We keep losing gyro and shawarma shops because we have nothing for a small counter. I want a countertop gas gyro broiler: the meat stands on an upright spit, turns in front of the heat, and one cook carves it. Plan on 1,500 a year, at a factory cost of about $700. A full stack is 25 kg, 400 mm tall and roughly 280 mm across, and it gets carved down to about 120 mm. It should turn at 3 to 5 rpm. As it shrinks, the cook has to restore the gap between meat and heat with one hand, heat on, end to end within 20 seconds, and it must stay put if bumped. The knife pushes with up to 50 N at any height.

Heat is natural gas, 7 to 9 kW in all, but a 200 mm stack shouldn't need more than 6 kW. Gas must cut off by itself if a flame dies. The kitchen gives us a flexible hose with a 3/4 NPT end and an ordinary 120 V, 60 Hz outlet. Space is 600 mm wide, 800 mm deep up to the hose, and 1,000 mm high, including while the spit goes in or out. Two people must be able to lift it empty, so 40 kg at most.

The spit has to come out without tools. Same for the fat: catch at least 1.5 litres, easy to empty from the front, and none of it may get into the works. Give the cook something to gather the slices with. It'll have to pass ANSI Z83.11 for gas and NSF/ANSI 4 for hygiene.

---

## What a shrinking stack asks for

At about 1 kg per litre, 25 kg in a 400 mm column is 282 mm across, so the brief's figures agree. Carving from 280 to 120 mm moves the meat's surface back by (280 − 120) / 2 = 80 mm. The heat or the spit must make that up.

The load cases are:
- 25 kg × 9.81 = 245 N down the spit. I design the lower disc for 290 N.
- 50 N sideways from the knife, worst at the top for the support and at mid-height for the spit.
- Fat, heat and daily washing everywhere above the deck.

## What moves, what drives, what holds

| Choice | Taken | Alternative, and why it loses |
|---|---|---|
| Restoring the gap | The burner tower slides | Sliding the spit moves 25 kg and its drive, through an 80 mm slot in a deck running with fat |
| Spit drive | From below | A motor on top sits in the hot gas rising from the burners |
| Top of the spit | Held by an arm | Held only at its foot, the spit sways about 10 mm under 50 N at its top, and a short socket takes 50 N × 590 mm |
| Heat | Three burners, one above another | One full-height burner puts 8.1 kW on a 200 mm stack; two rows span only 297 mm of a 400 mm stack; four rows make 10.8 kW |
| Tower feed | Two-start screw, 6 mm lead | A 3 mm lead needs 27 turns for 80 mm, over 20 s at one turn a second |
| Spit release | The top pin lifts 32.5 mm | Drawing a 609 mm spit up through the arm breaks the 1,000 mm limit |

With the tower back, the mesh guards stand 241 mm from the spit's axis. That leaves 101 mm to a full stack. The tower travels 100 mm, so the same gap can be kept down to 120 mm of meat, with 20 mm of travel left.

## Heat in three zones

Each burner carries two standard ceramic plaques, about 92 × 132 mm, behind a mesh guard. At 170 mm pitch the three windows span 2 × 170 + 127 = 467 mm.

Through a 1.4 mm jet at 1.0 kPa, gas of 0.75 kg/m³ leaves at √(2 × 1000 / 0.75) = 52 m/s. With a discharge factor of 0.9 and 37.5 MJ/m³, that is 2.7 kW a burner and 8.1 kW in all. A 200 mm stack needs the lower two: 5.4 kW.

A regulator feeds an upright manifold. Each burner has its own safety tap, held open by a thermocouple-fed magnet. The whole gas train rides in the tower, so only the kitchen's flexible hose has to move. The venturi slides in its mixing tube to set the air, and a grub screw locks it.

## A spit that lifts out by hand

The spit is 12 mm square bar. With 50 N at mid-height over about 590 mm, the moment is 7.4 N m; on 288 mm³ that is 26 MPa. Worst is the upper pin hole: 3.5 N m on 211 mm³ and 7 N m of twist give 17 and 19 MPa, which its edge raises three- and fourfold, to about 130 MPa. The lower disc rests on a split pin, which takes 290 N in double shear: 290 / 13.2 mm² = 22 MPa. The disc itself, as a plate held at its centre, sees about 100 MPa beside its sleeve. Two pin holes give 475 or 505 mm between the discs.

The spit's tapered foot drops into a square socket. Its round top runs in a bronze bush in a sliding pin, which a star knob clamps. With the pin raised, the spit clears the socket's rim with 3.5 mm to spare and is carried out upright.

The spit stands on the drive shaft's end. Two 6003 bearings in a housing take the weight, so none reaches the 3 rpm gear motor. The housing stands on a folded bridge across the base. At the centre, 270 N over 530 mm gives 36 N m; on a section modulus of about 1,290 mm³ at the shaft's hole that is 28 MPa.

The arm and its post are 25 × 1.5 mm square tube. At the upper mounting, 50 N × 580 mm = 29 N m on 1,042 mm³ gives 28 MPa. Pushed sideways, 50 N × 354 mm of twist adds 11 MPa of shear: 34 MPa together. Stiffness is the poorer side: the spit's top sways about 5 mm, more than half of it from the post's twist.

## Moving the tower with one hand

The tower rides on the folded rims of the base, on bronze strips. Legs reach in through slots to a carriage and its nut. The screw sits 43 mm off centre, which clears the motor body by 7.5 mm. That offset does not jam it: with 0.3 friction and 147 mm runners, 2 × 0.3 × 43 / 147 is only 0.18.

If the tower weighs 20 kg and slides at 0.3, the drag is about 60 N. The thread then needs 60 N × 5.25 mm × tan(10.3° + 8.8°) = 0.11 N m, plus friction at the screw's bush.

A star knob would have to be regripped several times a turn, and 16.7 turns at one turn a second leave only 3 s for that. So the screw carries a 66 mm handwheel, whose crank handle folds into a groove in its face. The handle circles at 22 mm. It passes 11 mm under the drawer and leaves 32 mm for fingers above the counter. The wheel's face stands 7 mm in front of the fascia, so the hand can pass in front of the drawer.

## Keeping fat out of the works

The sunk deck drains through a strainer into a pan, and the fascia is the pan's drawer front. Round the shaft, a 13 mm collar stands up from the deck. A 100 mm cap turns above it and overlaps it by 9 mm, with 4 mm gaps. The pan slides in a guide that is closed at the back, so spilt fat leaves by the front. Behind the bridge, the mains wires run in a duct above the carriage.

## Pieces, materials, processes

At 1,500 a year the cost aim favours laser and brake over press tools for the large panels. It also favours 430 for dry panels, since 430 has no nickel to pay for. Most parts that fat touches are 304. Burner bodies and frames run to 4,500 of each a year, which pays for press tools. All cut sheet edges are brushed smooth, so that they don't cut whoever cleans round them: before bending on the panels, after piercing or trimming on the pressed and spun pieces.

| Pieces | Material | Process | What it asks of the shape |
|---|---|---|---|
| Base, tower panels, shields, fascia | 430, 0.8 to 3 mm | Laser, brake, weld, passivate | Inside radius of one thickness, open corners |
| Vented tower sides, rear cover | 430 | Turret punch, brake | One slot size on a grid |
| Deck, pan, scoop | 304 | Laser, brake | Same as the panels |
| Burner bodies, frames | 304, 0.8 mm | Drawn or pressed, then pierced | Rounded corners, holes last |
| Hub cap | 304 | Spun | Round, open below |
| Spit, shaft, socket, socket pin | 304 bar | Turned; milled, drilled, broached or ground | Square broached right through |
| Lead screw | 303 | Turned | Thread run-outs |
| Housing, top block, venturis | 6061-T6 | Turned or milled | Bearing seats in one chucking |
| Arm, post, manifold | 304 tube | Sawn, drilled, welded | Plain mitres |
| Injectors and holders | Brass C360 | Turned from hexagon | Thread reliefs |
| Feed tubes | Copper | Bent | One radius |
| Control strip | 5052 aluminium, painted | Laser | Flat |
| Gas knobs, scoop grip | PA6-GF30 | Moulded | Draft, cored walls |

The main bought parts are the taps, regulator, thermocouples, plaques, felt, mesh, motor, bearings, lead nut, switch, handwheel, star knob and fasteners. The clinch nuts are hardened A286, because they must be harder than the 430 they are pressed into.

## Order of assembly

1. Weld the base; fit the feet, the bearing unit and the motor.
2. Fit the screw, its handwheel and its nut. Slide the welded tower on from behind, then fit the carriage and stop pin.
3. Wire the base and close it.
4. Build the gas train, leak test it, and slide it into the tower.
5. Pack the burners, weld them shut, set their air, and screw them in from the front.
6. Add thermocouples, knobs, regulator and rear cover.
7. Fit the spit, top pin and arm. Align the top block over the hub, then add the drawer and scoop.

## Against the brief

| Target | Verdict |
|---|---|
| 25 kg, 400 mm tall, 280 down to 120 mm | Met: 290 N makes about 100 MPa in the disc, against 304's yield of 205 MPa; at least 475 mm between discs; 100 mm travel for the 80 mm needed |
| 3 to 5 rpm | Met at 3 rpm, which the mains frequency holds. The hardest cut, 50 N along the edge of a full stack, is 50 × 0.14 = 7 N m. Geared to 4 rpm, the 26 W motor gives 6 N m and can stall; at 3 rpm it gives 6 × 4 / 3 = 8 N m, with 1 N m over for friction |
| 7 to 9 kW; 6 kW for 200 mm | Met by calculation: 8.1 and 5.4 kW |
| One hand, 20 s end to end | To be timed: 100 / 6 = 16.7 turns take 17 s at one turn a second, and the crank handle needs no regripping; the 3 s left must cover folding it out and in. If they don't, a stop at the needed 80 mm saves 3 turns |
| Stays put if bumped | To be tested with the handwheel's handle folded in; left out, it lets a light knock turn the screw. The thread alone does not lock (10.3° lead, 8.8° friction); friction at the screw's bush and on the rims must hold it. Before release the screw needs a brake, which isn't in the model yet |
| 50 N knife push | Strength met: about 130 MPa in the spit and 34 MPa in the post, against 205 MPa; rocking on the feet to be tested, worst pushed backwards with no meat and the tower back. There 50 N × 777 mm = 39 N m needs the 34 kg centred at least 117 mm ahead of the rear feet, still to be worked out |
| Flame-failure cut-off | Fitted on every burner; time to be tested |
| 600 × 800 × 1,000 mm | Met: 537 × 736 with the regulator and the crank handle out × 903 with the pin raised |
| 40 kg empty | Met by calculation: the pieces add up to about 34 kg; to be weighed |
| 3/4 NPT, 120 V 60 Hz | Met: 3/4 NPT regulator inlet; 120 V 60 Hz motor on a NEMA 5-15 plug |
| 1.5 litres of fat, emptied from the front | Met: 258 × 185 × 45.7 mm is 2.2 litres to the brim |
| No fat in the works | To be tested with the deck flooded |
| Spit out without tools; slices gathered | Met: star knob; scoop |
| ANSI Z83.11, NSF/ANSI 4 | To be tested |
| $700 | Not costed: quotes and shop times have yet to be added up; served by 430 panels, laser and brake work, and stock tube |

Some weak spots stay open. The deck is flat, so some fat must be pushed to the drain; it needs a fall. Low flame is about 70%, so real turndown means shutting a burner off; the buyer has yet to say if that will do. The thermocouple tips stand at the edge of the flame, and the air setting needs a flame test; if the tips stay too cool, they must reach further in. The block and the arm behind the top knob sit in the hot gas and can burn the cook; they need a guard, not drawn so far. A 12 mm hub leaves only about 17 mm for fingers behind the knob's head, so the hub is 32 mm long and leaves 37 mm. The arm ends 6.5 mm in front of the block, 31 mm behind the head, so that it doesn't pass beside the fingers. This room has to be tried with a gloved hand.

design.py (build123d, millimetres) builds the pieces and their assembly, and ends with product, the parts list, where each made piece names the folder of its shop programs. Its other words: bodies: what moves as one, the first standing still; joins: how the copies of a body hold; joints: a tree, each at 0 in the pose drawn; after: joints that move first; holds_by: the pair that keeps a setting, or hand, or load; stops: copies that meet at the end of a range; couples: gears, screws, belts and cables; cables: drawn only; order: each copy with the way it comes from, and how far; show: about six seconds of the product at work; comes_out: pulls right out; carries: the load of its use; yearly: how many are made in a year; spec: the ratings, loads, sizes and flows of such a product. Part 1 of 3:

FILE: design.py
"""Vertical gas gyro broiler: three infrared burners in a sliding tower, and a spit driven from below."""
from math import radians, sqrt, tan

from build123d import *


# Sheet gauges; every bend has an inside radius of one thickness
THIN, SHEET, BASE_T, HEAVY, PLATE = 0.8, 1.0, 1.2, 1.5, 2.0
M4_CLEAR, M5_CLEAR, M6_CLEAR, BUSH_HOLE, PILOT = 4.5, 5.5, 6.6, 12.4, 3.3
CLINCH = {4: (5.4, 7.9, 2), 6: (8.7, 11, 4)}  # hole, body and height of the self-clinching nuts

# Base: origin on the floor, under the middle of its front
HALF_W, DEPTH, RIM_Z, RIM_W, FOOT_H = 266, 577, 207, 17.5, 29
FLOOR_Z, UNDER_RIM, WELL_X, PANEL_X = FOOT_H + BASE_T, RIM_Z - BASE_T, HALF_W - RIM_W, HALF_W - 3
SEAM_X, SOLE_W, RAIL_W = 256, 15, 105
FOOT_X, FOOT_Y, PAD_X = 226, 66, 200
DECK_Z, LEDGE_X, LEDGE_Z, WELL_BACK = 162, 239.5, 173, 495
DRAIN_Y, DRAIN_D, COLLAR_D, COLLAR_T, COLLAR_H = 91, 80, 90, 2, 13
FASCIA_D, FASCIA_Z, FASCIA_BEVEL = 33, 99, 10
PAN_X, PAN_L, PAN_Z, PAN_H, PAN_PLAY, GUIDE_LIP = 130, 185, 111, 48.7, 0.5, 12
BRIDGE_W, BRIDGE_Z, GROMMET_D = 90, 120, 12
SWITCH_AT, SWITCH_CUT, SWITCH_TAB = (-171, BASE_T, 63), (22, 30), 6  # standard 22 x 30 rocker cut-out
BADGE_AT, BADGE = (166, BASE_T, 60), (134, 44, 3)
BACK_Y, BACK_ROWS, BACK_SCREW_X = DEPTH + SHEET, (44, 192), 200
MAINS_Z, GLAND_X, TERMINAL_X, FUSE_X = 141, -200, -150, -115
DUCT_X, DUCT_Z, DUCT_END, WELL_FOOT = (TERMINAL_X - 13, FUSE_X + 11), 124, 560, DECK_Z - 4
EARTH_AT = (-185, 560, FLOOR_Z)
FEET = [(x, y, FLOOR_Z) for y in (FOOT_Y, DEPTH - FOOT_Y) for x in (-FOOT_X, FOOT_X)]
BOTTOM_SCREWS = [(x, y, FLOOR_Z - THIN) for y in (RAIL_W - 9, DEPTH - RAIL_W + 9) for x in (-150, 150)]
BACK_SCREWS = [(x, BACK_Y, z) for z in BACK_ROWS for x in (-BACK_SCREW_X, BACK_SCREW_X)]

# Tower: origin under the middle of its front face
TOWER_X, TOWER_D, TOWER_H, TOWER_Z = 268.5, 150, 590, 209
TOWER_Y, COVER_Y = DEPTH - TOWER_D, TOWER_D - THIN
WING_X, NOSE_W, NOSE_Y, STEP_X, STEP_Y, FACE_Y, RECESS_X, PANEL_Y = 220, 20, -51, 120, 20, 38, 100, 65
WING = [(WING_X, NOSE_Y), (WING_X - NOSE_W, NOSE_Y), (STEP_X, STEP_Y), (STEP_X, FACE_Y), (RECESS_X, FACE_Y)]
LAP, HEADER_H, SILL_H, TAB_X, TAB_H = 14, 60, 12, 250, 20
VENT, VENT_PITCH, VENT_COUNT, VENT_Z = (28, 5), (43, 33), (3, 17), 283
COVER_VENTS, COVER_VENT_PITCH, COVER_VENT_Z = (8, 4), (43, 15), (80, 530)
COVER_SCREWS = [(x, TOWER_D, z) for x in (-260.5, 260.5) for z in (70, 310, 550)]
STRIP_W, STRIP_T = 45, 0.5

# Burners: origin on the burner panel, z toward the spit
BURNER_PITCH, FIRST_BURNER = 170, 105
BURNER_Z = [FIRST_BURNER + i * BURNER_PITCH for i in range(3)]
FLANGE, RIM, WINDOW, WINDOW_R = (198, 169), (189, 137), (181, 127), 2
SEAT, SEAT_DEPTH, PLENUM, PLENUM_DEPTH = (187, 134), 12, (166, 113), 48
PLAQUE, PLAQUE_GAP, PACKING_T, MESH_WIRE, MESH_PITCH, MESH_RISE = (91.5, 132.4, 12.7), 2.4, 3, 0.8, 5, 5
PACKING_Z, PACKING_SQUEEZE = THIN - SEAT_DEPTH, 0.25  # the felt is pressed by a quarter
MESH_Z = PACKING_Z + PACKING_T + PLAQUE[2]
BURNER_HOLES = [(x, y) for x in (-44, 44) for y in (-78, 78)]
MIXER_D, MIXER_HOLE, MIXER_T, MIXER_FROM, MIXER_TO, MIXER_DROP, MIXER_BACK, AIR_SCREW_X = 25, 25.2, 2, 10, 94, 8, 28.5, 90
VENTURI_D, VENTURI_L, LIP_D, LIP_T, THROAT_D, BELL_R, DIFFUSER_D, DIFFUSER_L = 20.7, 58, 24.6, 2.5, 15, 4, 19, 30
DEFLECTOR_X, DEFLECTOR_Z, DEFLECTOR_W = (-30, -15, 20), -14, 50
PROBE_Y, PROBE_RISE = 49, 6

# Gas train, in the tower
TAP_X, TAP_Z, TAP_TURN = 243, [z - MIXER_DROP for z in BURNER_Z], 160
OUTLET_Y, OUTLET_X, JET_Y, JET_WALL = 35, TAP_X - 27, PANEL_Y + MIXER_BACK, 125
MANIFOLD_X, MANIFOLD_Y, MANIFOLD_W, MANIFOLD_T, MANIFOLD_R, MANIFOLD_Z, MANIFOLD_L, INLET_PORT = 198, 78, 30, 2, 3, SHEET + PLATE, 467, 18
TAP_SEAT, TAP_SPIGOT, TAP_PORT, SEAL_D, SEAL_DEPTH = TAP_X - MANIFOLD_X - MANIFOLD_W / 2, 8, 8.2, 13.2, 1.5  # recess for an 8 x 2 O-ring
SADDLE_L, SADDLE_W, SADDLE_SEAT, SADDLE_DEPTH, SADDLE_HOLE, STRAP_GAP = 60, 18, MANIFOLD_W + 0.2, 6, 24, 0.5
STRAP_EAR = MANIFOLD_W / 2 - SADDLE_DEPTH - STRAP_GAP
PIPE_D, PIPE_T = 26.9, 3.2
INLET_Z, INLET_L, INLET_D, INLET_THREAD, INLET_PITCH = 40, 84, 26.67, 18, 25.4 / 14  # 3/4 NPT
NPT_TIP_D, NPT_TAPER, NPT_HEIGHT = 26.03, 1 / 16, 0.8 * INLET_PITCH  # ASME B1.20.1: crest diameter at the pipe's end, taper on the diameter, thread height
BRACKET_Z, BRACKET_HOLE, FOOT_STUDS = MANIFOLD_Z + MANIFOLD_L, 16, [(x, 0) for x in (-24, 24)]
FEED_D, FEED_SOCKET, FEED_T, FEED_R, FEED_X, UNION_DEPTH = 8, 8.1, 1, 16, 174, 8
HOLDER_AF, HOLDER_HEX, HOLDER_NOSE, HOLDER_UNION = 18, 6, 12, 11
JET_D, JET_AF, JET_THREAD, JET_HEX, JET_L = 1.4, 8, 8, 5, 8  # M6 x 0.75 injector, 2.7 kW of natural gas at 1.0 kPa
FEED_END = JET_WALL + HOLDER_HEX + HOLDER_UNION - UNION_DEPTH

# Gas knobs: they stand off the strip, to be pushed in 4 mm for lighting
KNOB_D, KNOB_SKIRT, KNOB_H, KNOB_WALL, KNOB_GAP = 43, 9, 22, 2.4, 6
STEM_D, STEM_FLAT = 8, 2.5  # 8 mm flatted tap stem
SOCKET_END, SPRING_T, SPRING_L = KNOB_H - 4, 0.3, 6  # the knob's spring clip

# Burner distance: the runners
TRAVEL, SLOT_Z, SLOT_W, GLIDE_T = 100, 192, 3.5, 0.5
TONGUE_Z, RUNNER_L = SLOT_Z - HEAVY / 2, TOWER_D - 2 * HEAVY
RUNNER_Y = DEPTH - RUNNER_L / 2
SCREW_X, SCREW_Z, SCREW_Y = 43, 60, -18
SCREW_D, SCREW_LEAD, SCREW_PITCH, THREAD_DEPTH, THREAD_ROOT, FLANK = 12, 6, 3, 1.75, 1.1, 15  # two starts
JOURNAL_D, FRONT_JOURNAL, TAIL_D, TAIL_L, STOP_PIN, RUN_OUT = 7.9, 29.5, 8.2, 10, 3, 7
WHEEL_PIN, PIN_D, BUSH_D, BUSH_FLANGE, BUSH_L, BUSH_BORE = 8, 3, 18, 2.5, 10, 8
WHEEL_D, WHEEL_T, WHEEL_FACE, CRANK_R, CRANK_Z, CRANK_D, CRANK_L = 66, 14, 40, 22, 36, 12, 40  # passes under the drawer, even with its handle out
LEG_X, LEG_Z, CARRIAGE_Y, CARRIAGE_TOP, CARRIAGE_HOLES = 256, 58, 540, 90, [(RUNNER_Y + y, 72) for y in (-12, 12)]
NUT_D, NUT_FLANGE, NUT_SPIGOT, NUT_L, NUT_HOLE, THIN_NUT = 39, 8, 17, 12, 14, 6

# Spit and drive
SPIT_Y, SPIT_W, SPIT_Z, SPIT_L = 241, 12, 182, 609
SPIT_TIP, SPIT_POINT, SPIT_JOURNAL, FOOT_TAPER, FOOT_TAPER_L = 19, 4.5, 9.8, 3, 5  # its two ends
PIN_Z, PIN_PITCH, CROSS_PIN_D, CROSS_PIN_L, PIN_EYE, SPIT_HOLE = 270, 30, 2.9, 45, 5.8, 3.2  # for a 3.2 split pin
LOWER_DISC_D, LOWER_DISC_T, UPPER_DISC_D, UPPER_DISC_Z = 195, 2.5, 130, 777
SLEEVE_W, SLEEVE_T, SLEEVE_R, SLEEVE_L = 15, 1.2, 1.5, 28
CAP_D, CAP_H, CAP_R, CAP_HOLE, CAP_Z = 100, 14, 3, 20.2, 180
BOSS_D, BOSS_H, NECK_D = 24, 17, 20
SOCKET_W, SOCKET_PILOT, SOCKET_MOUTH, WEEP_D = 12.2, 12.8, 19, 3
SHAFT_Z, BEARING_Z = 126, 142
CLIP_D, CLIP_T, RING_D, RING_T = 16.2, 1, 37, 1.5  # grooves to DIN 471 17 and DIN 472 35
BEARING_BORE, BEARING_D, BEARING_W = 17, 35, 10  # sealed 6003 ball bearings
SEAT_D, HOUSING_SEAT = BEARING_BORE + 0.01, BEARING_D + 0.02  # k5 and H7 seats: the outer rings slide in
COUPLING_D, COUPLING_DEPTH, DOG_W, DOG_DEPTH = 8.5, 11, 3.4, 8
HOUSING_D, HOUSING_FLANGE, HOUSING_NECK, HOUSING_BORE, HOUSING_H, MOTOR_PCD = 78, 10, 48, 30, 45, 70
MOTOR_HOLES = [(x * MOTOR_PCD / sqrt(8), y * MOTOR_PCD / sqrt(8)) for x in (-1, 1) for y in (-1, 1)]
ARM_X, ARM_Z, ARM_W, ARM_T, ARM_R, ARM_FRONT = -32.5, 833.5, 25, 1.5, 2, 212
MOUNT_W, MOUNT_H, MOUNT_T, MOUNT_EDGE, MOUNT_HOLE, MOUNT_X, DOUBLER_H, DOUBLER_T = 96, 44, 4, 14, 7, (-36, 36), 22, 3
MOUNT_SCREWS = [(ARM_X + x, DEPTH, z) for z in BACK_ROWS for x in MOUNT_X]
POST_Y = BACK_Y + MOUNT_T + ARM_W / 2
BLOCK_W, BLOCK_LEFT, BLOCK_RIGHT, BLOCK_BORE, BLOCK_SQUARE = 45, -53, 22, 22, 25.4
TOP_PIN_D, TOP_PIN_L = 21.9, 93
TOP_PIN_BORE, TOP_PIN_DEPTH, FUNNEL_D, KEYWAY_W, KEYWAY_DEPTH = 10.5, 23, 20, 6.5, 3
LINER_D, LINER_BORE, LINER_L, LINER_GRIP = 14, 10, 12, 0.09  # a knurled press fit
PIN_LIFT, PIN_DROP = ARM_Z - BLOCK_W / 2 - UPPER_DISC_Z - HEAVY, 4  # raised, the pin clears a spit that stands on the socket's rim

# Scoop
SCOOP_AT, SCOOP_TURN = (131, 113, DECK_Z), 42
SCOOP_X, SCOOP_L, SCOOP_THROAT, SCOOP_H, SCOOP_TIP, SCOOP_T = 144, 165, 127, 38, 33, 1.2
GRIP_Z, GRIP_L, GRIP_D, GRIP_ROOT, GRIP_WALL, GRIP_FLOOR = 21, 78, 24, 19, 2.8, 3

# Where a piece's own z points
UP, DOWN, FRONT, REAR, RIGHT, LEFT = Rot(0, 0, 0), Rot(180, 0, 0), Rot(90, 0, 0), Rot(-90, 0, 0), Rot(0, 90, 0), Rot(0, -90, 0)
ON_BASE = (Align.CENTER, Align.CENTER, Align.MIN)


# ---- Features that many pieces share
def folded(along, start, end, t, *points):
    """A folded strip from start to end along X, Y or Z. The points run along one face; the metal lies to their left."""
    corners = [Vector(p) for p in points]
    lefts = [(b - a).normalized().rotate(Axis.Z, 90) for a, b in zip(corners, corners[1:])]
    middle = [p + (m + n) * (t / 2 / (1 + m.dot(n))) for p, m, n in zip(corners, lefts[:1] + lefts, lefts + lefts[-1:])]
    plane, way = {"X": (Plane.YZ, 1), "Y": (Plane.XZ, -1), "Z": (Plane.XY, 1)}[along]
    with BuildPart() as strip:
        with BuildSketch(plane.offset(way * start)):
            with BuildLine():
                FilletPolyline(*middle, radius=1.5 * t)
            trace(line_width=t)
        extrude(amount=end - start, dir=plane.z_dir * way)
    return strip.part


def turned(*profile):
    """A body of revolution about Z through the points (radius, z)."""
    with BuildPart() as body:
        with BuildSketch(Plane.XZ):
            Polygon(*profile, align=None)
        revolve(axis=Axis.Z)
    return body.part


def block(xs, ys, zs, mode=Mode.ADD):
    with Locations((xs[0], ys[0], zs[0])):
        Box(xs[1] - xs[0], ys[1] - ys[0], zs[1] - zs[0], align=Align.MIN, mode=mode)


def rod(d, start, end, turn=UP, at=(0, 0, 0), mode=Mode.ADD):
    with Locations(Pos(*at) * turn * Pos(0, 0, start)):
        Cylinder(d / 2, end - start, align=ON_BASE, mode=mode)


def hexagon(flats, start, end):
    with BuildSketch(Plane.XY.offset(start)) as outline:
        RegularPolygon(flats / 2, 6, major_radius=False)
    extrude(outline.sketch, amount=end - start)


def pierce(d, turn, places, depth=8):
    with Locations(*[Pos(*p) * turn for p in places]):
        Cylinder(d / 2, depth, mode=Mode.SUBTRACT)


def drilled(d, depth):
    """The half section of a blind hole, from its mouth to the drill's 140 degree point."""
    return [(d / 2, 0), (d / 2, depth), (0, depth + d / 2 * tan(radians(20)))]


def tube(d, wall, length):
    return turned((d / 2 - wall, 0), (d / 2, 0), (d / 2, length), (d / 2 - wall, length))


def square_tube(w, wall, r, length):
    with BuildPart() as bar:
        with BuildSketch():
            RectangleRounded(w, w, r)
            offset(amount=-wall, mode=Mode.SUBTRACT)
        extrude(amount=length)
    return bar.part


def disc(d, t, hole):
    return tube(d, (d - hole) / 2, t)


# ---- Base
def make_base_side(hand):
    """The rim is the tower's rail; the runner's leg reaches in through the slot."""
    with BuildPart() as side:
        add(folded("Y", 2 * BASE_T, DEPTH, BASE_T, (PAD_X, FOOT_H), (HALF_W, FOOT_H), (HALF_W, RIM_Z), (WELL_X, RIM_Z)))
        add(folded("Z", FOOT_H + 2 * BASE_T, RIM_Z - 2 * BASE_T, BASE_T, (SEAM_X, 0), (HALF_W, 0), (HALF_W, 10)))
        block((SEAM_X, HALF_W), (DEPTH - RUNNER_L - TRAVEL, DEPTH), (SLOT_Z - SLOT_W / 2, SLOT_Z + SLOT_W / 2), Mode.SUBTRACT)
        block((PAD_X, HALF_W - SOLE_W), (RAIL_W, DEPTH - RAIL_W), (FOOT_H, FLOOR_Z), Mode.SUBTRACT)  # leaves a pad over each foot
        pierce(8, UP, FEET[1::2])
    return side.part if hand > 0 else mirror(side.part, Plane.YZ)


def make_switch_panel():
    with BuildPart() as panel:
        add(folded("X", -PANEL_X, PANEL_X, BASE_T, (BASE_T, RIM_Z), (BASE_T, FLOOR_Z), (RAIL_W, FLOOR_Z)))
        block((-PAN_X - 1, PAN_X + 1), (0, 5), (PAN_Z, PAN_Z + PAN_H + PAN_PLAY), Mode.SUBTRACT)
        with Locations(Pos(SWITCH_AT) * FRONT):
            Box(*SWITCH_CUT, 8, mode=Mode.SUBTRACT)
        pierce(BUSH_HOLE, FRONT, [(SCREW_X, 0, SCREW_Z)])
        pierce(CLINCH[6][0], UP, FEET[:2])
        pierce(PILOT, UP, BOTTOM_SCREWS[:2])
    return panel.part


def make_rear_rail():
    with BuildPart() as rail:
        add(folded("X", -PANEL_X, PANEL_X, BASE_T, (DEPTH - RAIL_W, FLOOR_Z), (DEPTH, FLOOR_Z), (DEPTH, LEG_Z - 3)))
        block((SCREW_X - 24, SCREW_X + 24), (DEPTH - 5, DEPTH), (FLOOR_Z + 8, LEG_Z), Mode.SUBTRACT)
        pierce(CLINCH[6][0], UP, FEET[2:])
        pierce(MOUNT_HOLE, REAR, MOUNT_SCREWS[:2])
        pierce(PILOT, UP, BOTTOM_SCREWS[2:])
        pierce(PILOT, REAR, BACK_SCREWS[:2])
        pierce(4, UP, [EARTH_AT])
    return rail.part


def make_well_back():
    """Closes the well; its ears stiffen the rims above the slots, and the runners' legs pass under them."""
    x = HALF_W - 2 * BASE_T
    with BuildPart() as back:
        add(folded("X", -x, x, BASE_T, (DEPTH, RIM_Z - 28), (DEPTH, UNDER_RIM), (WELL_BACK, UNDER_RIM), (WELL_BACK, WELL_FOOT)))
        for start in (WELL_X + 3, -HALF_W):
            block((start, start + RIM_W - 3), (WELL_BACK, DEPTH), (WELL_FOOT, SLOT_Z + SLOT_W), Mode.SUBTRACT)
        pierce(MOUNT_HOLE, REAR, MOUNT_SCREWS[2:])
        pierce(PILOT, REAR, BACK_SCREWS[2:])
    return back.part


def make_deck():
    wall = [(WELL_X, UNDER_RIM), (WELL_X, LEDGE_Z), (LEDGE_X, LEDGE_Z), (LEDGE_X, DECK_Z)]
    with BuildPart() as deck:
        add(folded("Y", 2 * BASE_T, WELL_BACK, SHEET, *wall, *[(-x, z) for x, z in wall[::-1]]))
        pierce(COLLAR_D - 2 * COLLAR_T, UP, [(0, SPIT_Y, DECK_Z)])
        pierce(DRAIN_D + 1, UP, [(0, DRAIN_Y, DECK_Z)])
    return deck.part


def make_deck_collar():
    return tube(COLLAR_D, COLLAR_T, COLLAR_H)


def make_drain_ring():
    return disc(DRAIN_D + 22, SHEET, DRAIN_D - 10)


def make_strainer():
    with BuildPart() as strainer:
        with BuildSketch():
            Circle(DRAIN_D / 2)
            Circle(10, mode=Mode.SUBTRACT)  # a finger lifts it out
            for radius, count in ((19, 10), (30, 16)):
                with PolarLocations(radius, count):
                    Circle(3.5, mode=Mode.SUBTRACT)
        extrude(amount=SHEET)
    return strainer.part


def make_bridge():
    y, top = BRIDGE_W / 2, DECK_Z - SHEET - BRIDGE_Z
    with BuildPart() as bridge:
        add(folded("X", BASE_T - HALF_W, HALF_W - BASE_T, HEAVY, (-y, top), (-y, 0), (y, 0), (y, top)))
        pierce(HOUSING_BORE, UP, [(0, 0, 0)])
        pierce(M4_CLEAR, UP, MOTOR_HOLES)
        pierce(GROMMET_D, REAR, [(TERMINAL_X, 0, MAINS_Z - BRIDGE_Z)], BRIDGE_W)
    return bridge.part


GUIDE_X, GUIDE_L, GUIDE_H = PAN_X + 1, SPIT_Y - BRIDGE_W / 2 - THIN, PAN_H + PAN_PLAY


def make_pan_guide():
    """A tunnel, seal welded all round, so that spilt fat leaves by the front. Its lips hold the pan level."""
    wall = [(GUIDE_X - GUIDE_LIP, GUIDE_H), (GUIDE_X, GUIDE_H), (GUIDE_X, 0)]
    return folded("Y", 2 * BASE_T, GUIDE_L, THIN, *wall, *[(-x, z) for x, z in wall[::-1]])


def make_guide_end():
    with BuildPart() as end:
        block((-GUIDE_X - THIN, GUIDE_X + THIN), (0, THIN), (-THIN, GUIDE_H + THIN))
        fillet(end.edges().filter_by(Axis.Y), 2 * THIN)
    return end.part


def make_wire_duct():  # carries the mains wires and their slack over the moving carriage
    (left, right), top = DUCT_X, DECK_Z - SHEET
    with BuildPart() as duct:
        add(folded("Y", SPIT_Y + BRIDGE_W / 2, DUCT_END, THIN, (left, top), (left, DUCT_Z), (right, DUCT_Z), (right, top)))
        block(DUCT_X, (WELL_BACK - 1, DUCT_END), (WELL_FOOT - 1, top), Mode.SUBTRACT)
    return duct.part

def make_base_back():
    with BuildPart() as back:
        block((-HALF_W, HALF_W), (DEPTH, BACK_Y), (FOOT_H, RIM_Z))
        pierce(M4_CLEAR + 0.5, REAR, BACK_SCREWS)
        pierce(M6_CLEAR + 1, REAR, MOUNT_SCREWS)
        pierce(BUSH_HOLE, REAR, [(FUSE_X, DEPTH, MAINS_Z)])
        pierce(16.4, REAR, [(GLAND_X, DEPTH, MAINS_Z)])
        pierce(4, REAR, [(TERMINAL_X, DEPTH, MAINS_Z)])
    return back.part


def make_bottom_cover():
    x, z = HALF_W - SOLE_W - 1, FLOOR_Z - THIN
    with BuildPart() as cover:
        add(folded("Y", RAIL_W + 3, DEPTH - RAIL_W - 3, THIN, (-x, z + 12), (-x, z), (x, z), (x, z + 12)))
        block((10 - PAD_X, PAD_X - 10), (RAIL_W - 17, DEPTH - RAIL_W + 17), (z, FLOOR_Z))
        pierce(M4_CLEAR + 1, UP, BOTTOM_SCREWS)
        with BuildSketch(Plane.XY.offset(z)), Locations((0, SPIT_Y)), GridLocations(*COVER_VENT_PITCH, 2, 4):
            SlotOverall(*VENT)
        extrude(amount=THIN, mode=Mode.SUBTRACT)
    return cover.part


def make_badge():
    with BuildPart() as badge:
        with BuildSketch():
            Ellipse(BADGE[0] / 2, BADGE[1] / 2)
        extrude(amount=BADGE[2])
    return badge.part

# ---- Grease drawer: the fascia is its front
FASCIA = [(-SHEET, RIM_Z), (FASCIA_BEVEL - FASCIA_D, RIM_Z), (-FASCIA_D, RIM_Z - FASCIA_BEVEL), (-FASCIA_D, FASCIA_Z + FASCIA_BEVEL), (FASCIA_BEVEL - FASCIA_D, FASCIA_Z), (-SHEET, FASCIA_Z)]


def make_fascia():
    with BuildPart() as fascia:
        add(folded("X", SHEET - HALF_W, HALF_W - SHEET, SHEET, *FASCIA))
        pierce(5, UP, [(x, -11, FASCIA_Z) for x in (-240, 240)])  # let wash water out
    return fascia.part


def make_fascia_end():
    with BuildPart() as end:
        with BuildSketch(Plane.YZ) as outline:
            Polygon(*FASCIA, align=None)
            fillet(outline.vertices().sort_by(Axis.X)[:4], 2 * SHEET)
        extrude(amount=SHEET, dir=(1, 0, 0))
    return end.part


def make_fascia_back():
    with BuildPart() as back:
        block((-HALF_W, HALF_W), (-SHEET, 0), (FASCIA_Z, RIM_Z))
    return back.part


def make_grease_pan():
    return folded("Y", 0, PAN_L, SHEET, (-PAN_X, PAN_H), (-PAN_X, 0), (PAN_X, 0), (PAN_X, PAN_H))


def make_pan_end():  # lower than the pan's sides, to pass under the drain ring
    with BuildPart() as end:
        block((-PAN_X, PAN_X), (0, SHEET), (0, PAN_H - 2))
        fillet(end.edges().filter_by(Axis.Y), 2 * SHEET)
    return end.part


# ---- Burner distance
def make_runner(hand):
    """Carries the tower, and rides on the rim."""
    with BuildPart() as runner:
        add(folded("Y", DEPTH - RUNNER_L, DEPTH, HEAVY, (TOWER_X, TONGUE_Z), (TOWER_X, TOWER_Z), (TAB_X, TOWER_Z)))
        add(folded("X", TAB_X, TOWER_X - 2 * HEAVY, HEAVY, (TOWER_Y, TOWER_Z + TAB_H - 1), (TOWER_Y, TOWER_Z - HEAVY), (TOWER_Y + 10, TOWER_Z - HEAVY)))
    return runner.part if hand > 0 else mirror(runner.part, Plane.YZ)


def make_runner_leg():  # reaches in through the slot and down to the carriage
    y = RUNNER_L / 2 - 2
    with BuildPart() as leg:
        add(folded("Y", -y, y, HEAVY, (LEG_X + HEAVY, LEG_Z), (LEG_X + HEAVY, TONGUE_Z), (TOWER_X - HEAVY, TONGUE_Z)))
        with BuildSketch(Plane.YZ):
            Polygon((-24, LEG_Z), (24, LEG_Z), (y, TONGUE_Z - 20), (y, RIM_Z), (-y, RIM_Z), (-y, TONGUE_Z - 20), align=None)
        extrude(amount=TOWER_X, mode=Mode.INTERSECT)
        pierce(CLINCH[4][0], RIGHT, [(LEG_X, y - RUNNER_Y, z) for y, z in CARRIAGE_HOLES])
    return leg.part


def make_glide_strip():
    with BuildPart() as strip:
        Box(12, TOWER_D - 10, GLIDE_T, align=ON_BASE)
    return strip.part


NUT_SCREWS = [(SCREW_X + x, CARRIAGE_Y + PLATE, SCREW_Z) for x in (-NUT_HOLE, NUT_HOLE)]


def make_carriage():
    y, front, x = CARRIAGE_Y + PLATE, RUNNER_Y - 22, LEG_X - 2 * PLATE
    with BuildPart() as carriage:
        add(folded("Z", LEG_Z, CARRIAGE_TOP - 2 * PLATE, PLATE, (LEG_X, front), (LEG_X, y), (-LEG_X, y), (-LEG_X, front)))
        add(folded("X", -x, x, PLATE, (y, LEG_Z), (y, CARRIAGE_TOP), (y - 25, CARRIAGE_TOP)))
        block((SCREW_X - 22, SCREW_X + 22), (CARRIAGE_Y, y), (SCREW_Z - 16, LEG_Z))
        pierce(NUT_SPIGOT + 2, REAR, [(SCREW_X, y, SCREW_Z)])
        pierce(M5_CLEAR, REAR, NUT_SCREWS)
        pierce(M5_CLEAR, RIGHT, [(hand * LEG_X, *hole) for hand in (-1, 1) for hole in CARRIAGE_HOLES])
    return carriage.part


SCREW_STOP = CARRIAGE_Y - NUT_FLANGE - TRAVEL - SCREW_Y  # the nut travels between this shoulder and the stop pin
THREAD_START, THREAD_END = SCREW_STOP + RUN_OUT, CARRIAGE_Y + NUT_L + PIN_D / 2 - STOP_PIN - SCREW_Y
SCREW_L = THREAD_END + TAIL_L
SCREW_FRONT = [(JOURNAL_D / 2 - 0.5, 0), (JOURNAL_D / 2, 0.5), (JOURNAL_D / 2, FRONT_JOURNAL), (SCREW_D / 2, FRONT_JOURNAL)]
SCREW_REAR = [(TAIL_D / 2 - 0.5, SCREW_L), (TAIL_D / 2, SCREW_L - 0.5), (TAIL_D / 2, THREAD_END), (SCREW_D / 2, THREAD_END)]


def relieve(d, start, end):
    """A turned groove down to diameter d."""
    add(turned((d / 2, start), (d, start), (d, end), (d / 2, end)), mode=Mode.SUBTRACT)


def grooves(root_r, depth, width, start, end):
    """Both starts of a trapezoidal thread, from their root outward (inward, if the depth is negative), past start and end."""
    wide = width / 2 + abs(depth) * tan(radians(FLANK))
    with BuildSketch(Plane.XZ, mode=Mode.PRIVATE) as section:
        Polygon((root_r, -width / 2), (root_r + depth, -wide), (root_r + depth, wide), (root_r, width / 2), align=None)
    turn = Solid.sweep(section.sketch.face(), Edge.make_helix(SCREW_LEAD, SCREW_LEAD, root_r), is_frenet=True)
    return [Pos(0, 0, start + i * SCREW_PITCH) * turn for i in range(-3, round((end - start) / SCREW_PITCH) + 1)]


def make_lead_screw():  # runs in the front bush and in its nut alone, so that nothing can bind
    with BuildPart() as screw:
        rod(SCREW_D, THREAD_START, THREAD_END)
        add(grooves(SCREW_D / 2 - THREAD_DEPTH, THREAD_DEPTH + 0.2, THREAD_ROOT, THREAD_START, THREAD_END), mode=Mode.SUBTRACT)
        add(turned((0, 0), *SCREW_FRONT, (SCREW_D / 2, SCREW_STOP), (TAIL_D / 2, SCREW_STOP), (TAIL_D / 2, THREAD_START), (0, THREAD_START)))
        add(turned((0, SCREW_L), *SCREW_REAR[:-1], (0, THREAD_END)))
        pierce(PIN_D, RIGHT, [(0, 0, WHEEL_PIN), (0, 0, THREAD_END + STOP_PIN)], SCREW_D)
    return screw.part


def make_lead_nut():  # bought
    bore, crest = (SCREW_D - SCREW_PITCH) / 2, THREAD_START + SCREW_Y - CARRIAGE_Y + SCREW_PITCH / 2
    with BuildPart() as nut:
        add(turned((bore, NUT_L), (NUT_SPIGOT / 2, NUT_L), (NUT_SPIGOT / 2, 0), (NUT_D / 2, 0), (NUT_D / 2, -NUT_FLANGE), (bore, -NUT_FLANGE)))
        add(grooves(bore + THREAD_DEPTH, -THREAD_DEPTH - 0.2, 0.96, (crest + NUT_FLANGE) % SCREW_PITCH - NUT_FLANGE, NUT_L), mode=Mode.SUBTRACT)
        pierce(4, UP, [(-NUT_HOLE, 0, 0), (NUT_HOLE, 0, 0)], 2 * NUT_FLANGE)
    return nut.part


SCREW_BUSH = [(5.3, BUSH_L), (6, BUSH_L - 0.7), (6, 0), (BUSH_D / 2, 0), (BUSH_D / 2, -BUSH_FLANGE)]  # M12 x 1
BUSH_RELIEF = (10.6, 1, 3)  # leaves a spigot in the panel's hole


def make_screw_bush():
    with BuildPart() as bush:
        add(turned((BUSH_BORE / 2, BUSH_L), *SCREW_BUSH, (BUSH_BORE / 2, -BUSH_FLANGE)))
        relieve(*BUSH_RELIEF)
    return bush.part


# ---- Tower
def make_tower_side(hand):
    with BuildPart() as side:
        add(folded("Z", SHEET, TOWER_H - SHEET, SHEET, (WING_X, LAP), (WING_X, 0), (TOWER_X, 0), (TOWER_X, COVER_Y), (TOWER_X - LAP, COVER_Y)))
        block((TAB_X - 1, TOWER_X), (0, 3 * SHEET), (0, TAB_H), Mode.SUBTRACT)
        with BuildSketch(Plane.YZ.offset(TOWER_X)), Locations((TOWER_D / 2, VENT_Z)), GridLocations(*VENT_PITCH, *VENT_COUNT):
            SlotOverall(*VENT)
        extrude(amount=-SHEET, mode=Mode.SUBTRACT)
        pierce(CLINCH[4][0], REAR, COVER_SCREWS[3:])
        if hand > 0:
            pierce(STEM_D + 4, FRONT, [(TAP_X, 0, z) for z in TAP_Z])
    return side.part if hand > 0 else mirror(side.part, Plane.YZ)


RIVETS = [(WING_X - NOSE_W / 2, NOSE_Y, z) for z in TAP_Z]
PROBES = [(RECESS_X, PROBE_Y, z + PROBE_RISE) for z in BURNER_Z]


def make_heat_shield(hand):
    with BuildPart() as shield:
        add(folded("Z", SHEET, TOWER_H - SHEET, SHEET, (RECESS_X, PANEL_Y), *WING[::-1], (WING_X, LAP)))
        if hand > 0:
            pierce(3.1, FRONT, RIVETS)
            pierce(M6_CLEAR, RIGHT, PROBES)
    return shield.part if hand > 0 else mirror(shield.part, Plane.YZ)


def make_tap_baffle():
    """Keeps the right shield's heat off the taps; its three rivets show on the shield's nose."""
    y = NOSE_Y + SHEET
    with BuildPart() as baffle:
        add(folded("Z", TAP_Z[0] - 40, TAP_Z[2] + 40, SHEET, (150, STEP_Y), (WING_X - NOSE_W + 2, y), (WING_X - 3, y)))
        pierce(3.1, FRONT, RIVETS)
    return baffle.part


def tower_plan(recess_y):
    half = [(TOWER_X, COVER_Y), (TOWER_X, 0), (WING_X, 0), *WING, (RECESS_X, recess_y)]
    return Polygon(*[(-x, y) for x, y in half], *half[::-1], align=None)


LIP_X = RECESS_X - 1.2


def make_tower_top():
    with BuildPart() as top:
        with BuildSketch():
            tower_plan(PANEL_Y - 1)
        extrude(amount=-SHEET)
        add(folded("X", -LIP_X, LIP_X, SHEET, (PANEL_Y, 0), (PANEL_Y - 6, 0), (PANEL_Y - 6, -HEADER_H)))
    return top.part


def make_tower_floor():
    with BuildPart() as floor:
        with BuildSketch():
            tower_plan(FACE_Y + 5)
            with Locations((-TOWER_X, 0), (TOWER_X, 0)):
                Rectangle(2 * (TOWER_X - TAB_X + 1), 8, mode=Mode.SUBTRACT)
        extrude(amount=SHEET)
        add(folded("X", -LIP_X, LIP_X, SHEET, (FACE_Y, SILL_H), (FACE_Y, 0), (PANEL_Y, 0)))
        pierce(4, UP, [(MANIFOLD_X + x, MANIFOLD_Y + y, 0) for x, y in FOOT_STUDS])
    return floor.part


BURNER_SCREWS = [(x, PANEL_Y, z + dz) for z in BURNER_Z for x, dz in BURNER_HOLES]
BRACKET_SCREWS = [(JET_WALL, MANIFOLD_Y + 2, BRACKET_Z + BRACKET_HOLE)]


def make_burner_panel():
    """Carries the burners in its windows, and the injectors and the manifold's bracket on its right flange."""
    with BuildPart() as panel:
        add(folded("Z", SHEET, TOWER_H - SHEET, SHEET, (-JET_WALL, PANEL_Y + LAP), (-JET_WALL, PANEL_Y), (JET_WALL, PANEL_Y), (JET_WALL, JET_Y + 15)))
        with BuildSketch(Plane.XZ.offset(-PANEL_Y)), Locations(*[(0, z) for z in BURNER_Z]):
            RectangleRounded(SEAT[0] + 7, SEAT[1] + 7, 10)
        extrude(amount=-SHEET, mode=Mode.SUBTRACT)
        with BuildSketch(Plane.YZ.offset(JET_WALL)), Locations(*[(JET_Y + 15, z) for z in TAP_Z]):
            SlotCenterToCenter(30, BUSH_HOLE)
        extrude(amount=-SHEET, mode=Mode.SUBTRACT)
        pierce(CLINCH[4][0], FRONT, BURNER_SCREWS)
        pierce(CLINCH[4][0], RIGHT, BRACKET_SCREWS)
    return panel.part


def make_rear_cover():
    with BuildPart() as cover:
        add(folded("X", -TAB_X, TAB_X, THIN, (TOWER_D - 10, 2), (TOWER_D, 2), (TOWER_D, TOWER_H - 2), (TOWER_D - 10, TOWER_H - 2)))
        block((-TOWER_X, TOWER_X), (COVER_Y, TOWER_D), (5, TOWER_H - 5))
        with BuildSketch(Plane.XZ.offset(-COVER_Y)), Locations(*[(0, z) for z in COVER_VENT_Z]), GridLocations(*COVER_VENT_PITCH, *COVER_VENTS):
            SlotOverall(*VENT)
        extrude(amount=-THIN, mode=Mode.SUBTRACT)
        pierce(M4_CLEAR + 1, REAR, COVER_SCREWS)
        block((MANIFOLD_X - 15, TOWER_X), (COVER_Y, TOWER_D), (INLET_Z - 15, INLET_Z + 15), Mode.SUBTRACT)  # slides off the inlet with the gas connected
    return cover.part


def make_control_strip():
    with BuildPart() as strip:
        block((TOWER_X - 1.5 - STRIP_W, TOWER_X - 1.5), (-STRIP_T, 0), (TAB_H + 1, TOWER_H - 2))
        pierce(STEM_D + 4, FRONT, [(TAP_X, 0, z) for z in TAP_Z])
    return strip.part


# ---- Burners
def burner_form(grow):
    """The solid on the hollow side of the burner body; grown by one thickness, all but what lies behind it."""
    with BuildPart() as form:
        with Locations((0, 0, THIN - grow)):
            Box(FLANGE[0] + 130, FLANGE[1] + 130, 20, align=ON_BASE)
        for size, r, depth in ((SEAT, 7, SEAT_DEPTH), (PLENUM, 16, PLENUM_DEPTH)):
            with BuildSketch(Plane.XY.offset(THIN)):
                RectangleRounded(size[0] + 2 * grow, size[1] + 2 * grow, r + grow)
            extrude(amount=-depth - grow)
        floor, seat, flange = (form.faces().filter_by(Plane.XY).sort_by(Axis.Z)[i] for i in range(3))
        rims = [(floor.outer_wire(), 5 + grow), (seat.inner_wires()[0], 3.2 - grow), (seat.outer_wire(), 2 + grow), (flange.inner_wires()[0], 2.8 - grow)]
        for rim, r in rims:
            fillet([e for e in form.edges() if any((e.center() - f.center()).length < 0.01 for f in rim.edges())], r)
    return form.part


def frame_form(grow):
    """The same for the frame, which is pressed up over the plaques and the mesh."""
    with BuildPart() as form:
        with Locations((0, 0, THIN + grow - 20)):
            Box(FLANGE[0] + 40, FLANGE[1] + 40, 20, align=ON_BASE)
        with BuildSketch():
            RectangleRounded(RIM[0] + 2 * grow, RIM[1] + 2 * grow, 6 + grow)
        extrude(amount=MESH_Z + MESH_WIRE + grow)
        fillet(form.faces().filter_by(Plane.XY).sort_by(Axis.Z)[1].inner_wires()[0].edges(), 2.4 - grow)
        fillet(form.edges().group_by(Axis.Z)[-1], 1.6 + grow)
    return form.part


def make_burner_body():
    with BuildPart() as body:
        add(burner_form(THIN))
        add(burner_form(0), mode=Mode.SUBTRACT)
        Box(*FLANGE, 4 * PLENUM_DEPTH, mode=Mode.INTERSECT)
        pierce(M5_CLEAR, UP, BURNER_HOLES)
        pierce(MIXER_HOLE, RIGHT, [(PLENUM[0] / 2, -MIXER_DROP, -MIXER_BACK)])
    return body.part


def make_burner_frame():
    with BuildPart() as frame:
        add(frame_form(THIN))
        add(frame_form(0), mode=Mode.SUBTRACT)
        Box(*FLANGE, 20, mode=Mode.INTERSECT)
        with BuildSketch():
            RectangleRounded(*WINDOW, WINDOW_R)
        extrude(amount=10, mode=Mode.SUBTRACT)
        pierce(M5_CLEAR, UP, BURNER_HOLES)
    return frame.part


def make_mixing_tube():
    with BuildPart() as mixer:
        add(tube(MIXER_D, MIXER_T, MIXER_TO - MIXER_FROM))
        rod(4, 0, MIXER_D, RIGHT, (0, 0, AIR_SCREW_X - MIXER_FROM), Mode.SUBTRACT)  # M4, locks the venturi
    return mixer.part


VENTURI = [(VENTURI_D / 2, -VENTURI_L), (VENTURI_D / 2, 0), (LIP_D / 2, 0), (LIP_D / 2, LIP_T)]
DIFFUSER = [(DIFFUSER_D / 2, -VENTURI_L), (THROAT_D / 2, DIFFUSER_L - VENTURI_L)]


def make_venturi():
    """Bell, throat and diffuser. Pushed home it draws most air; the fitter slides it toward the injector to trim the flame."""
    with BuildPart() as venturi:
        with BuildSketch(Plane.XZ) as section:
            Polygon(*VENTURI, (THROAT_D / 2, LIP_T), *DIFFUSER[::-1], align=None)
            fillet(section.vertices().sort_by_distance((THROAT_D / 2, LIP_T))[0], BELL_R)
        revolve(axis=Axis.Z)
    return venturi.part


def make_deflector():  # stops the stream under the plaques' joint and spreads it behind both
    foot, wall, roof = DEFLECTOR_X
    floor = THIN - PLENUM_DEPTH
    return folded("Y", -DEFLECTOR_W / 2, DEFLECTOR_W / 2, THIN, (foot, floor), (wall, floor), (wall, DEFLECTOR_Z), (roof, DEFLECTOR_Z))


def make_packing():  # drawn at its free thickness; strips of felt as one piece
    with BuildPart() as packing:
        with BuildSketch():
            RectangleRounded(SEAT[0] - 4, SEAT[1] - 4, 5)
            RectangleRounded(*PLENUM, 16, mode=Mode.SUBTRACT)
        extrude(amount=PACKING_T / (1 - PACKING_SQUEEZE))
        with BuildSketch(Plane.XY.offset(PACKING_T)):
            RectangleRounded(*SEAT, 7)
            with GridLocations(PLAQUE[0] + PLAQUE_GAP, 0, 2, 1):
                RectangleRounded(PLAQUE[0] - 0.3, PLAQUE[1] - 0.4, 7, mode=Mode.SUBTRACT)
        extrude(amount=SEAT_DEPTH - PACKING_T)
    return packing.part


def make_plaque():
    with BuildPart() as plaque:
        with BuildSketch():
            RectangleRounded(*PLAQUE[:2], 7)
            with GridLocations(2 * MESH_PITCH, 2 * MESH_PITCH, 8, 12):
                Rectangle(1.5, 1.5, mode=Mode.SUBTRACT)  # the flame ports, some thousands in all
        extrude(amount=PLAQUE[2])
    return plaque.part


def pillow(grow):
    """The solid under the mesh; grown by one wire, the mesh too."""
    with BuildPart() as form:
        block((-RIM[0], RIM[0]), (-RIM[1], RIM[1]), (-1, grow))
        with BuildSketch():
            RectangleRounded(WINDOW[0] - 2 * (MESH_WIRE + 0.4 - grow), WINDOW[1] - 2 * (MESH_WIRE + 0.4 - grow), MESH_RISE + grow)
        extrude(amount=MESH_RISE + grow)
        fillet(form.edges().group_by(Axis.Z)[-1], MESH_RISE - 1 + grow)
    return form.part


def make_mesh():
    """Pressed to a pillow that stands clear of the flame, and whose round edges take up its growth."""
    cell = Rectangle(MESH_PITCH - MESH_WIRE, MESH_PITCH - MESH_WIRE).wire()
    weave = Face(RectangleRounded(RIM[0] - 3, RIM[1] - 3, 4.5).wire(), [place * cell for place in GridLocations(MESH_PITCH, MESH_PITCH, 36, 25)])
    with BuildPart() as mesh:
        extrude(weave, amount=2 * MESH_RISE, clean=False)  # woven wire
        add(pillow(MESH_WIRE) - pillow(0), mode=Mode.INTERSECT, clean=False)
    return mesh.part


# ---- Gas train
def make_manifold():
    with BuildPart() as manifold:
        add(square_tube(MANIFOLD_W, MANIFOLD_T, MANIFOLD_R, MANIFOLD_L))
        pierce(TAP_PORT, RIGHT, [(MANIFOLD_W / 2, 0, z - MANIFOLD_Z) for z in TAP_Z])
        pierce(INLET_PORT, REAR, [(0, MANIFOLD_W / 2, INLET_Z - MANIFOLD_Z)])
    return manifold.part


def make_tap_strap():  # draws the tap's saddle and its O-ring onto the manifold
    half = [(STRAP_EAR, -SADDLE_L / 2), (STRAP_EAR, -SADDLE_SEAT / 2), (-MANIFOLD_W / 2, -SADDLE_SEAT / 2)]
    with BuildPart() as strap:
        add(folded("Z", -SADDLE_W / 2, SADDLE_W / 2, HEAVY, *half, *[(x, -y) for x, y in half[::-1]]))
        pierce(M4_CLEAR, RIGHT, [(STRAP_EAR, y, 0) for y in (-SADDLE_HOLE, SADDLE_HOLE)])
    return strap.part

def make_manifold_foot():  # closes the manifold's lower end, and slides onto two studs in the floor
    with BuildPart() as foot:
        with BuildSketch():
            RectangleRounded(2 * FOOT_STUDS[1][0] + 16, MANIFOLD_W + 6, 2)
            with Locations(*[(x, y - 10) for x, y in FOOT_STUDS]):
                SlotCenterToCenter(22, M4_CLEAR + 0.3, rotation=90, mode=Mode.SUBTRACT)
        extrude(amount=PLATE)
    return foot.part


def make_manifold_bracket():  # closes the manifold's upper end
    with BuildPart() as bracket:
        add(folded("Y", -MANIFOLD_W / 2 - 3, MANIFOLD_W / 2 + 3, HEAVY, (JET_WALL, BRACKET_HOLE + 10), (JET_WALL, 0), (MANIFOLD_X + MANIFOLD_W / 2 + 1, 0)))
        pierce(M5_CLEAR, RIGHT, [(JET_WALL, BRACKET_SCREWS[0][1] - MANIFOLD_Y, BRACKET_HOLE)])
    return bracket.part


INLET_CONE = [(NPT_TIP_D / 2 - NPT_HEIGHT, INLET_L), ((NPT_TIP_D + NPT_HEIGHT * NPT_TAPER) / 2, INLET_L - NPT_HEIGHT), (INLET_D / 2, INLET_L - (INLET_D - NPT_TIP_D) / NPT_TAPER)]
INLET_END = [*INLET_CONE, (INLET_D / 2, INLET_L - INLET_THREAD - 3), (PIPE_D / 2, INLET_L - INLET_THREAD - 4)]


def make_inlet_pipe():  # 3/4 NPT
    bore = PIPE_D / 2 - PIPE_T
    return turned((bore, INLET_L), *INLET_END, (PIPE_D / 2, 0), (bore, 0))

def make_feed_tube():
    with BuildPart() as feed:
        with BuildLine() as path:
            FilletPolyline((OUTLET_X + UNION_DEPTH, OUTLET_Y), (FEED_X, OUTLET_Y), (FEED_X, JET_Y), (FEED_END, JET_Y), radius=FEED_R)
        with BuildSketch(Plane.YZ.offset(FEED_END)), Locations((JET_Y, 0)):
            Circle(FEED_D / 2)
            Circle(FEED_D / 2 - FEED_T, mode=Mode.SUBTRACT)
        sweep(path=path.wire())
    return feed.part


HOLDER_END = HOLDER_HEX + HOLDER_UNION
HOLDER_NOSE_SHAPE = [(5.3, -HOLDER_NOSE), (6, 0.7 - HOLDER_NOSE), (6, 0)]  # M12 x 1 at both ends
HOLDER_UNION_SHAPE = [(5.3, HOLDER_END), (6, HOLDER_END - 0.7), (6, HOLDER_HEX)]
HOLDER_RELIEFS = [(10.6, -2.8, -0.8), (10.6, HOLDER_HEX, HOLDER_HEX + 2)]  # the first leaves a spigot, which centres the jet
HOLDER_BORE, HOLDER_TAPPED, OLIVE_SEAT = 5.2, 10, 9.8
OLIVE_CONE = OLIVE_SEAT / 2 / tan(radians(30))  # 60 degree seat for the olive


def make_injector_holder():
    with BuildPart() as holder:
        add(turned((0, -HOLDER_NOSE), *HOLDER_NOSE_SHAPE, *HOLDER_UNION_SHAPE[::-1], (0, HOLDER_END)))
        for relief in HOLDER_RELIEFS:
            relieve(*relief)
        hexagon(HOLDER_AF, 0, HOLDER_HEX)
        rod(HOLDER_BORE, -HOLDER_NOSE, HOLDER_END, mode=Mode.SUBTRACT)
        rod(6, -HOLDER_NOSE, HOLDER_TAPPED - HOLDER_NOSE, mode=Mode.SUBTRACT)  # M6 x 0.75
        rod(FEED_SOCKET, HOLDER_END - UNION_DEPTH, HOLDER_END, mode=Mode.SUBTRACT)
        add(turned((0, HOLDER_END), (OLIVE_SEAT / 2, HOLDER_END), (0, HOLDER_END - OLIVE_CONE)), mode=Mode.SUBTRACT)
    return holder.part


JET_SHANK = [(2.45, -JET_THREAD), (3, 0.55 - JET_THREAD), (3, 0)]
JET_TIP = [(1.5, JET_L), (3, JET_HEX)]
JET_RELIEF, JET_BORE, JET_BORE_DEPTH = (5, -1.5, 0), 3, 12.5


def make_injector():
    with BuildPart() as jet:
        add(turned((0, -JET_THREAD), *JET_SHANK, *JET_TIP[::-1], (0, JET_L)))
        relieve(*JET_RELIEF)
        hexagon(JET_AF, 0, JET_HEX)
        with Locations((0, 0, -JET_THREAD)):
            add(turned((0, 0), *drilled(JET_BORE, JET_BORE_DEPTH)), mode=Mode.SUBTRACT)
        rod(JET_D, 0, JET_L, mode=Mode.SUBTRACT)
    return jet.part


def stem_section(grow=0):
    Circle(STEM_D / 2 + grow)
    with Locations((STEM_FLAT + grow + STEM_D / 2, 0)):
        Rectangle(STEM_D, STEM_D, mode=Mode.SUBTRACT)


def make_gas_knob():
    """A round skirt with a grip bar across it, cored from behind round a flatted socket."""
    r, under = KNOB_D / 2, KNOB_SKIRT - KNOB_WALL
    with BuildPart() as knob:
        Cone(r, r - 0.25, KNOB_SKIRT, align=ON_BASE)
        fillet(knob.edges().sort_by(Axis.Z)[-1], 2.2)
        with BuildPart():
            with BuildSketch(Plane.YZ) as section:
                Polygon((-10, under), (10, under), (10, KNOB_SKIRT), (7, KNOB_SKIRT + 2), (6, KNOB_H), (0, KNOB_H - 1), (-6, KNOB_H), (-7, KNOB_SKIRT + 2), (-10, KNOB_SKIRT), align=None)
                fillet(section.vertices().filter_by(lambda v: v.Y > KNOB_SKIRT + 1), 2)
            extrude(amount=r, both=True)
            Cone(r - 0.1, r - 1.3, KNOB_H + 1, align=ON_BASE, mode=Mode.INTERSECT)
        with BuildPart(mode=Mode.SUBTRACT) as core:
            Cone(r - KNOB_WALL, r - KNOB_WALL - 0.4, under, align=ON_BASE)
            fillet(core.edges().sort_by(Axis.Z)[-1], 0.8)
            with BuildSketch(Plane.XY.offset(under)):
                RectangleRounded(2 * r - 8, 9.4, 2)
            extrude(amount=KNOB_H - KNOB_SKIRT - 1, taper=3)
            with Locations((0, 0, under)):
                Cone(STEM_D / 2 + KNOB_WALL - 0.2, STEM_D / 2 + KNOB_WALL + 0.1, KNOB_H - under, align=ON_BASE, mode=Mode.SUBTRACT)
            fillet(core.edges().group_by(Axis.Z)[-1], 0.8)
        with BuildSketch(Plane.XY.offset(SOCKET_END - SPRING_L)) as socket:
            stem_section(SPRING_T)
        extrude(socket.sketch, amount=SPRING_L, mode=Mode.SUBTRACT)
        extrude(socket.sketch, amount=SPRING_L - SOCKET_END, taper=-1, mode=Mode.SUBTRACT)
    return knob.part


# ---- Spit, drive and arm
SEAT_Z, SHAFT_L, SOCKET_FLOOR = BEARING_Z - SHAFT_Z, SPIT_Z - SHAFT_Z, SPIT_Z - CAP_Z
SHOULDER = SEAT_Z + 2 * BEARING_W
SHAFT = [(7.95, 0), (8.45, 0.5), (8.45, SEAT_Z + 0.2), (SEAT_D / 2, SEAT_Z + 0.6), (SEAT_D / 2, SHOULDER), (NECK_D / 2, SHOULDER), (NECK_D / 2, SHAFT_L)]
CLIP_SEAT = (CLIP_D, SEAT_Z - CLIP_T - 0.1, SEAT_Z)
SOCKET_SEAT = [(CAP_HOLE / 2, 0), (CAP_HOLE / 2, SOCKET_FLOOR), (SOCKET_PILOT / 2, SOCKET_FLOOR)]
SOCKET_LEAD = [(SOCKET_MOUTH / 2, BOSS_H), (SOCKET_PILOT / 2, BOSS_H - (SOCKET_MOUTH - SOCKET_PILOT) / 2)]
WEEP_Z = SOCKET_FLOOR + WEEP_D / 2


def make_drive_shaft():
    """The spit stands on its upper end; the slot below takes the motor's cross pin."""
    with BuildPart() as shaft:
        add(turned(*drilled(COUPLING_D, COUPLING_DEPTH)[::-1], *SHAFT, (0, SHAFT_L)))
        relieve(*CLIP_SEAT)
        Box(NECK_D, DOG_W, DOG_DEPTH, align=ON_BASE, mode=Mode.SUBTRACT)
    return shaft.part


def make_drive_socket():
    """Sits over the shaft's end. Its square goes right through, from a countersunk mouth."""
    with BuildPart() as socket:
        add(turned((BOSS_D / 2, 0), (BOSS_D / 2, BOSS_H), *SOCKET_LEAD, *SOCKET_SEAT[::-1]))
        Box(SOCKET_W, SOCKET_W, BOSS_H, align=ON_BASE, mode=Mode.SUBTRACT)
        rod(WEEP_D, 0, BOSS_D, REAR, (0, 0, WEEP_Z), Mode.SUBTRACT)  # lets juice out onto the cap
    return socket.part


def make_hub_cap():
    """Overhangs the deck collar and sheds fat clear of the bearings. Its z points down."""
    with BuildPart() as cap:
        with BuildSketch(Plane.XZ) as section:
            Polygon((CAP_HOLE / 2, 0), (CAP_D / 2, 0), (CAP_D / 2, CAP_H), (CAP_D / 2 - SHEET, CAP_H), (CAP_D / 2 - SHEET, SHEET), (CAP_HOLE / 2, SHEET), align=None)
            for corner, r in (((CAP_D / 2, 0), CAP_R), ((CAP_D / 2 - SHEET, SHEET), CAP_R - SHEET)):
                fillet(section.vertices().sort_by_distance(corner)[0], r)
        revolve(axis=Axis.Z)
    return cap.part


HOUSING_FLOOR = BEARING_Z - BRIDGE_Z - HEAVY
HOUSING_ROOF = HOUSING_FLOOR + 2 * BEARING_W + 0.3
HOUSING = [(HOUSING_NECK / 2 - 1, HOUSING_H), (HOUSING_NECK / 2, HOUSING_H - 1), (HOUSING_NECK / 2, HOUSING_FLANGE), (HOUSING_D / 2, HOUSING_FLANGE), (HOUSING_D / 2, 0)]
HOUSING_INSIDE = [(BEARING_D / 2 + 0.5, 0), (HOUSING_SEAT / 2, 1), (HOUSING_SEAT / 2, HOUSING_ROOF), (HOUSING_BORE / 2, HOUSING_ROOF), (HOUSING_BORE / 2, HOUSING_H)]
RING_SEAT = (RING_D, HOUSING_FLOOR - RING_T, HOUSING_FLOOR + 0.1)
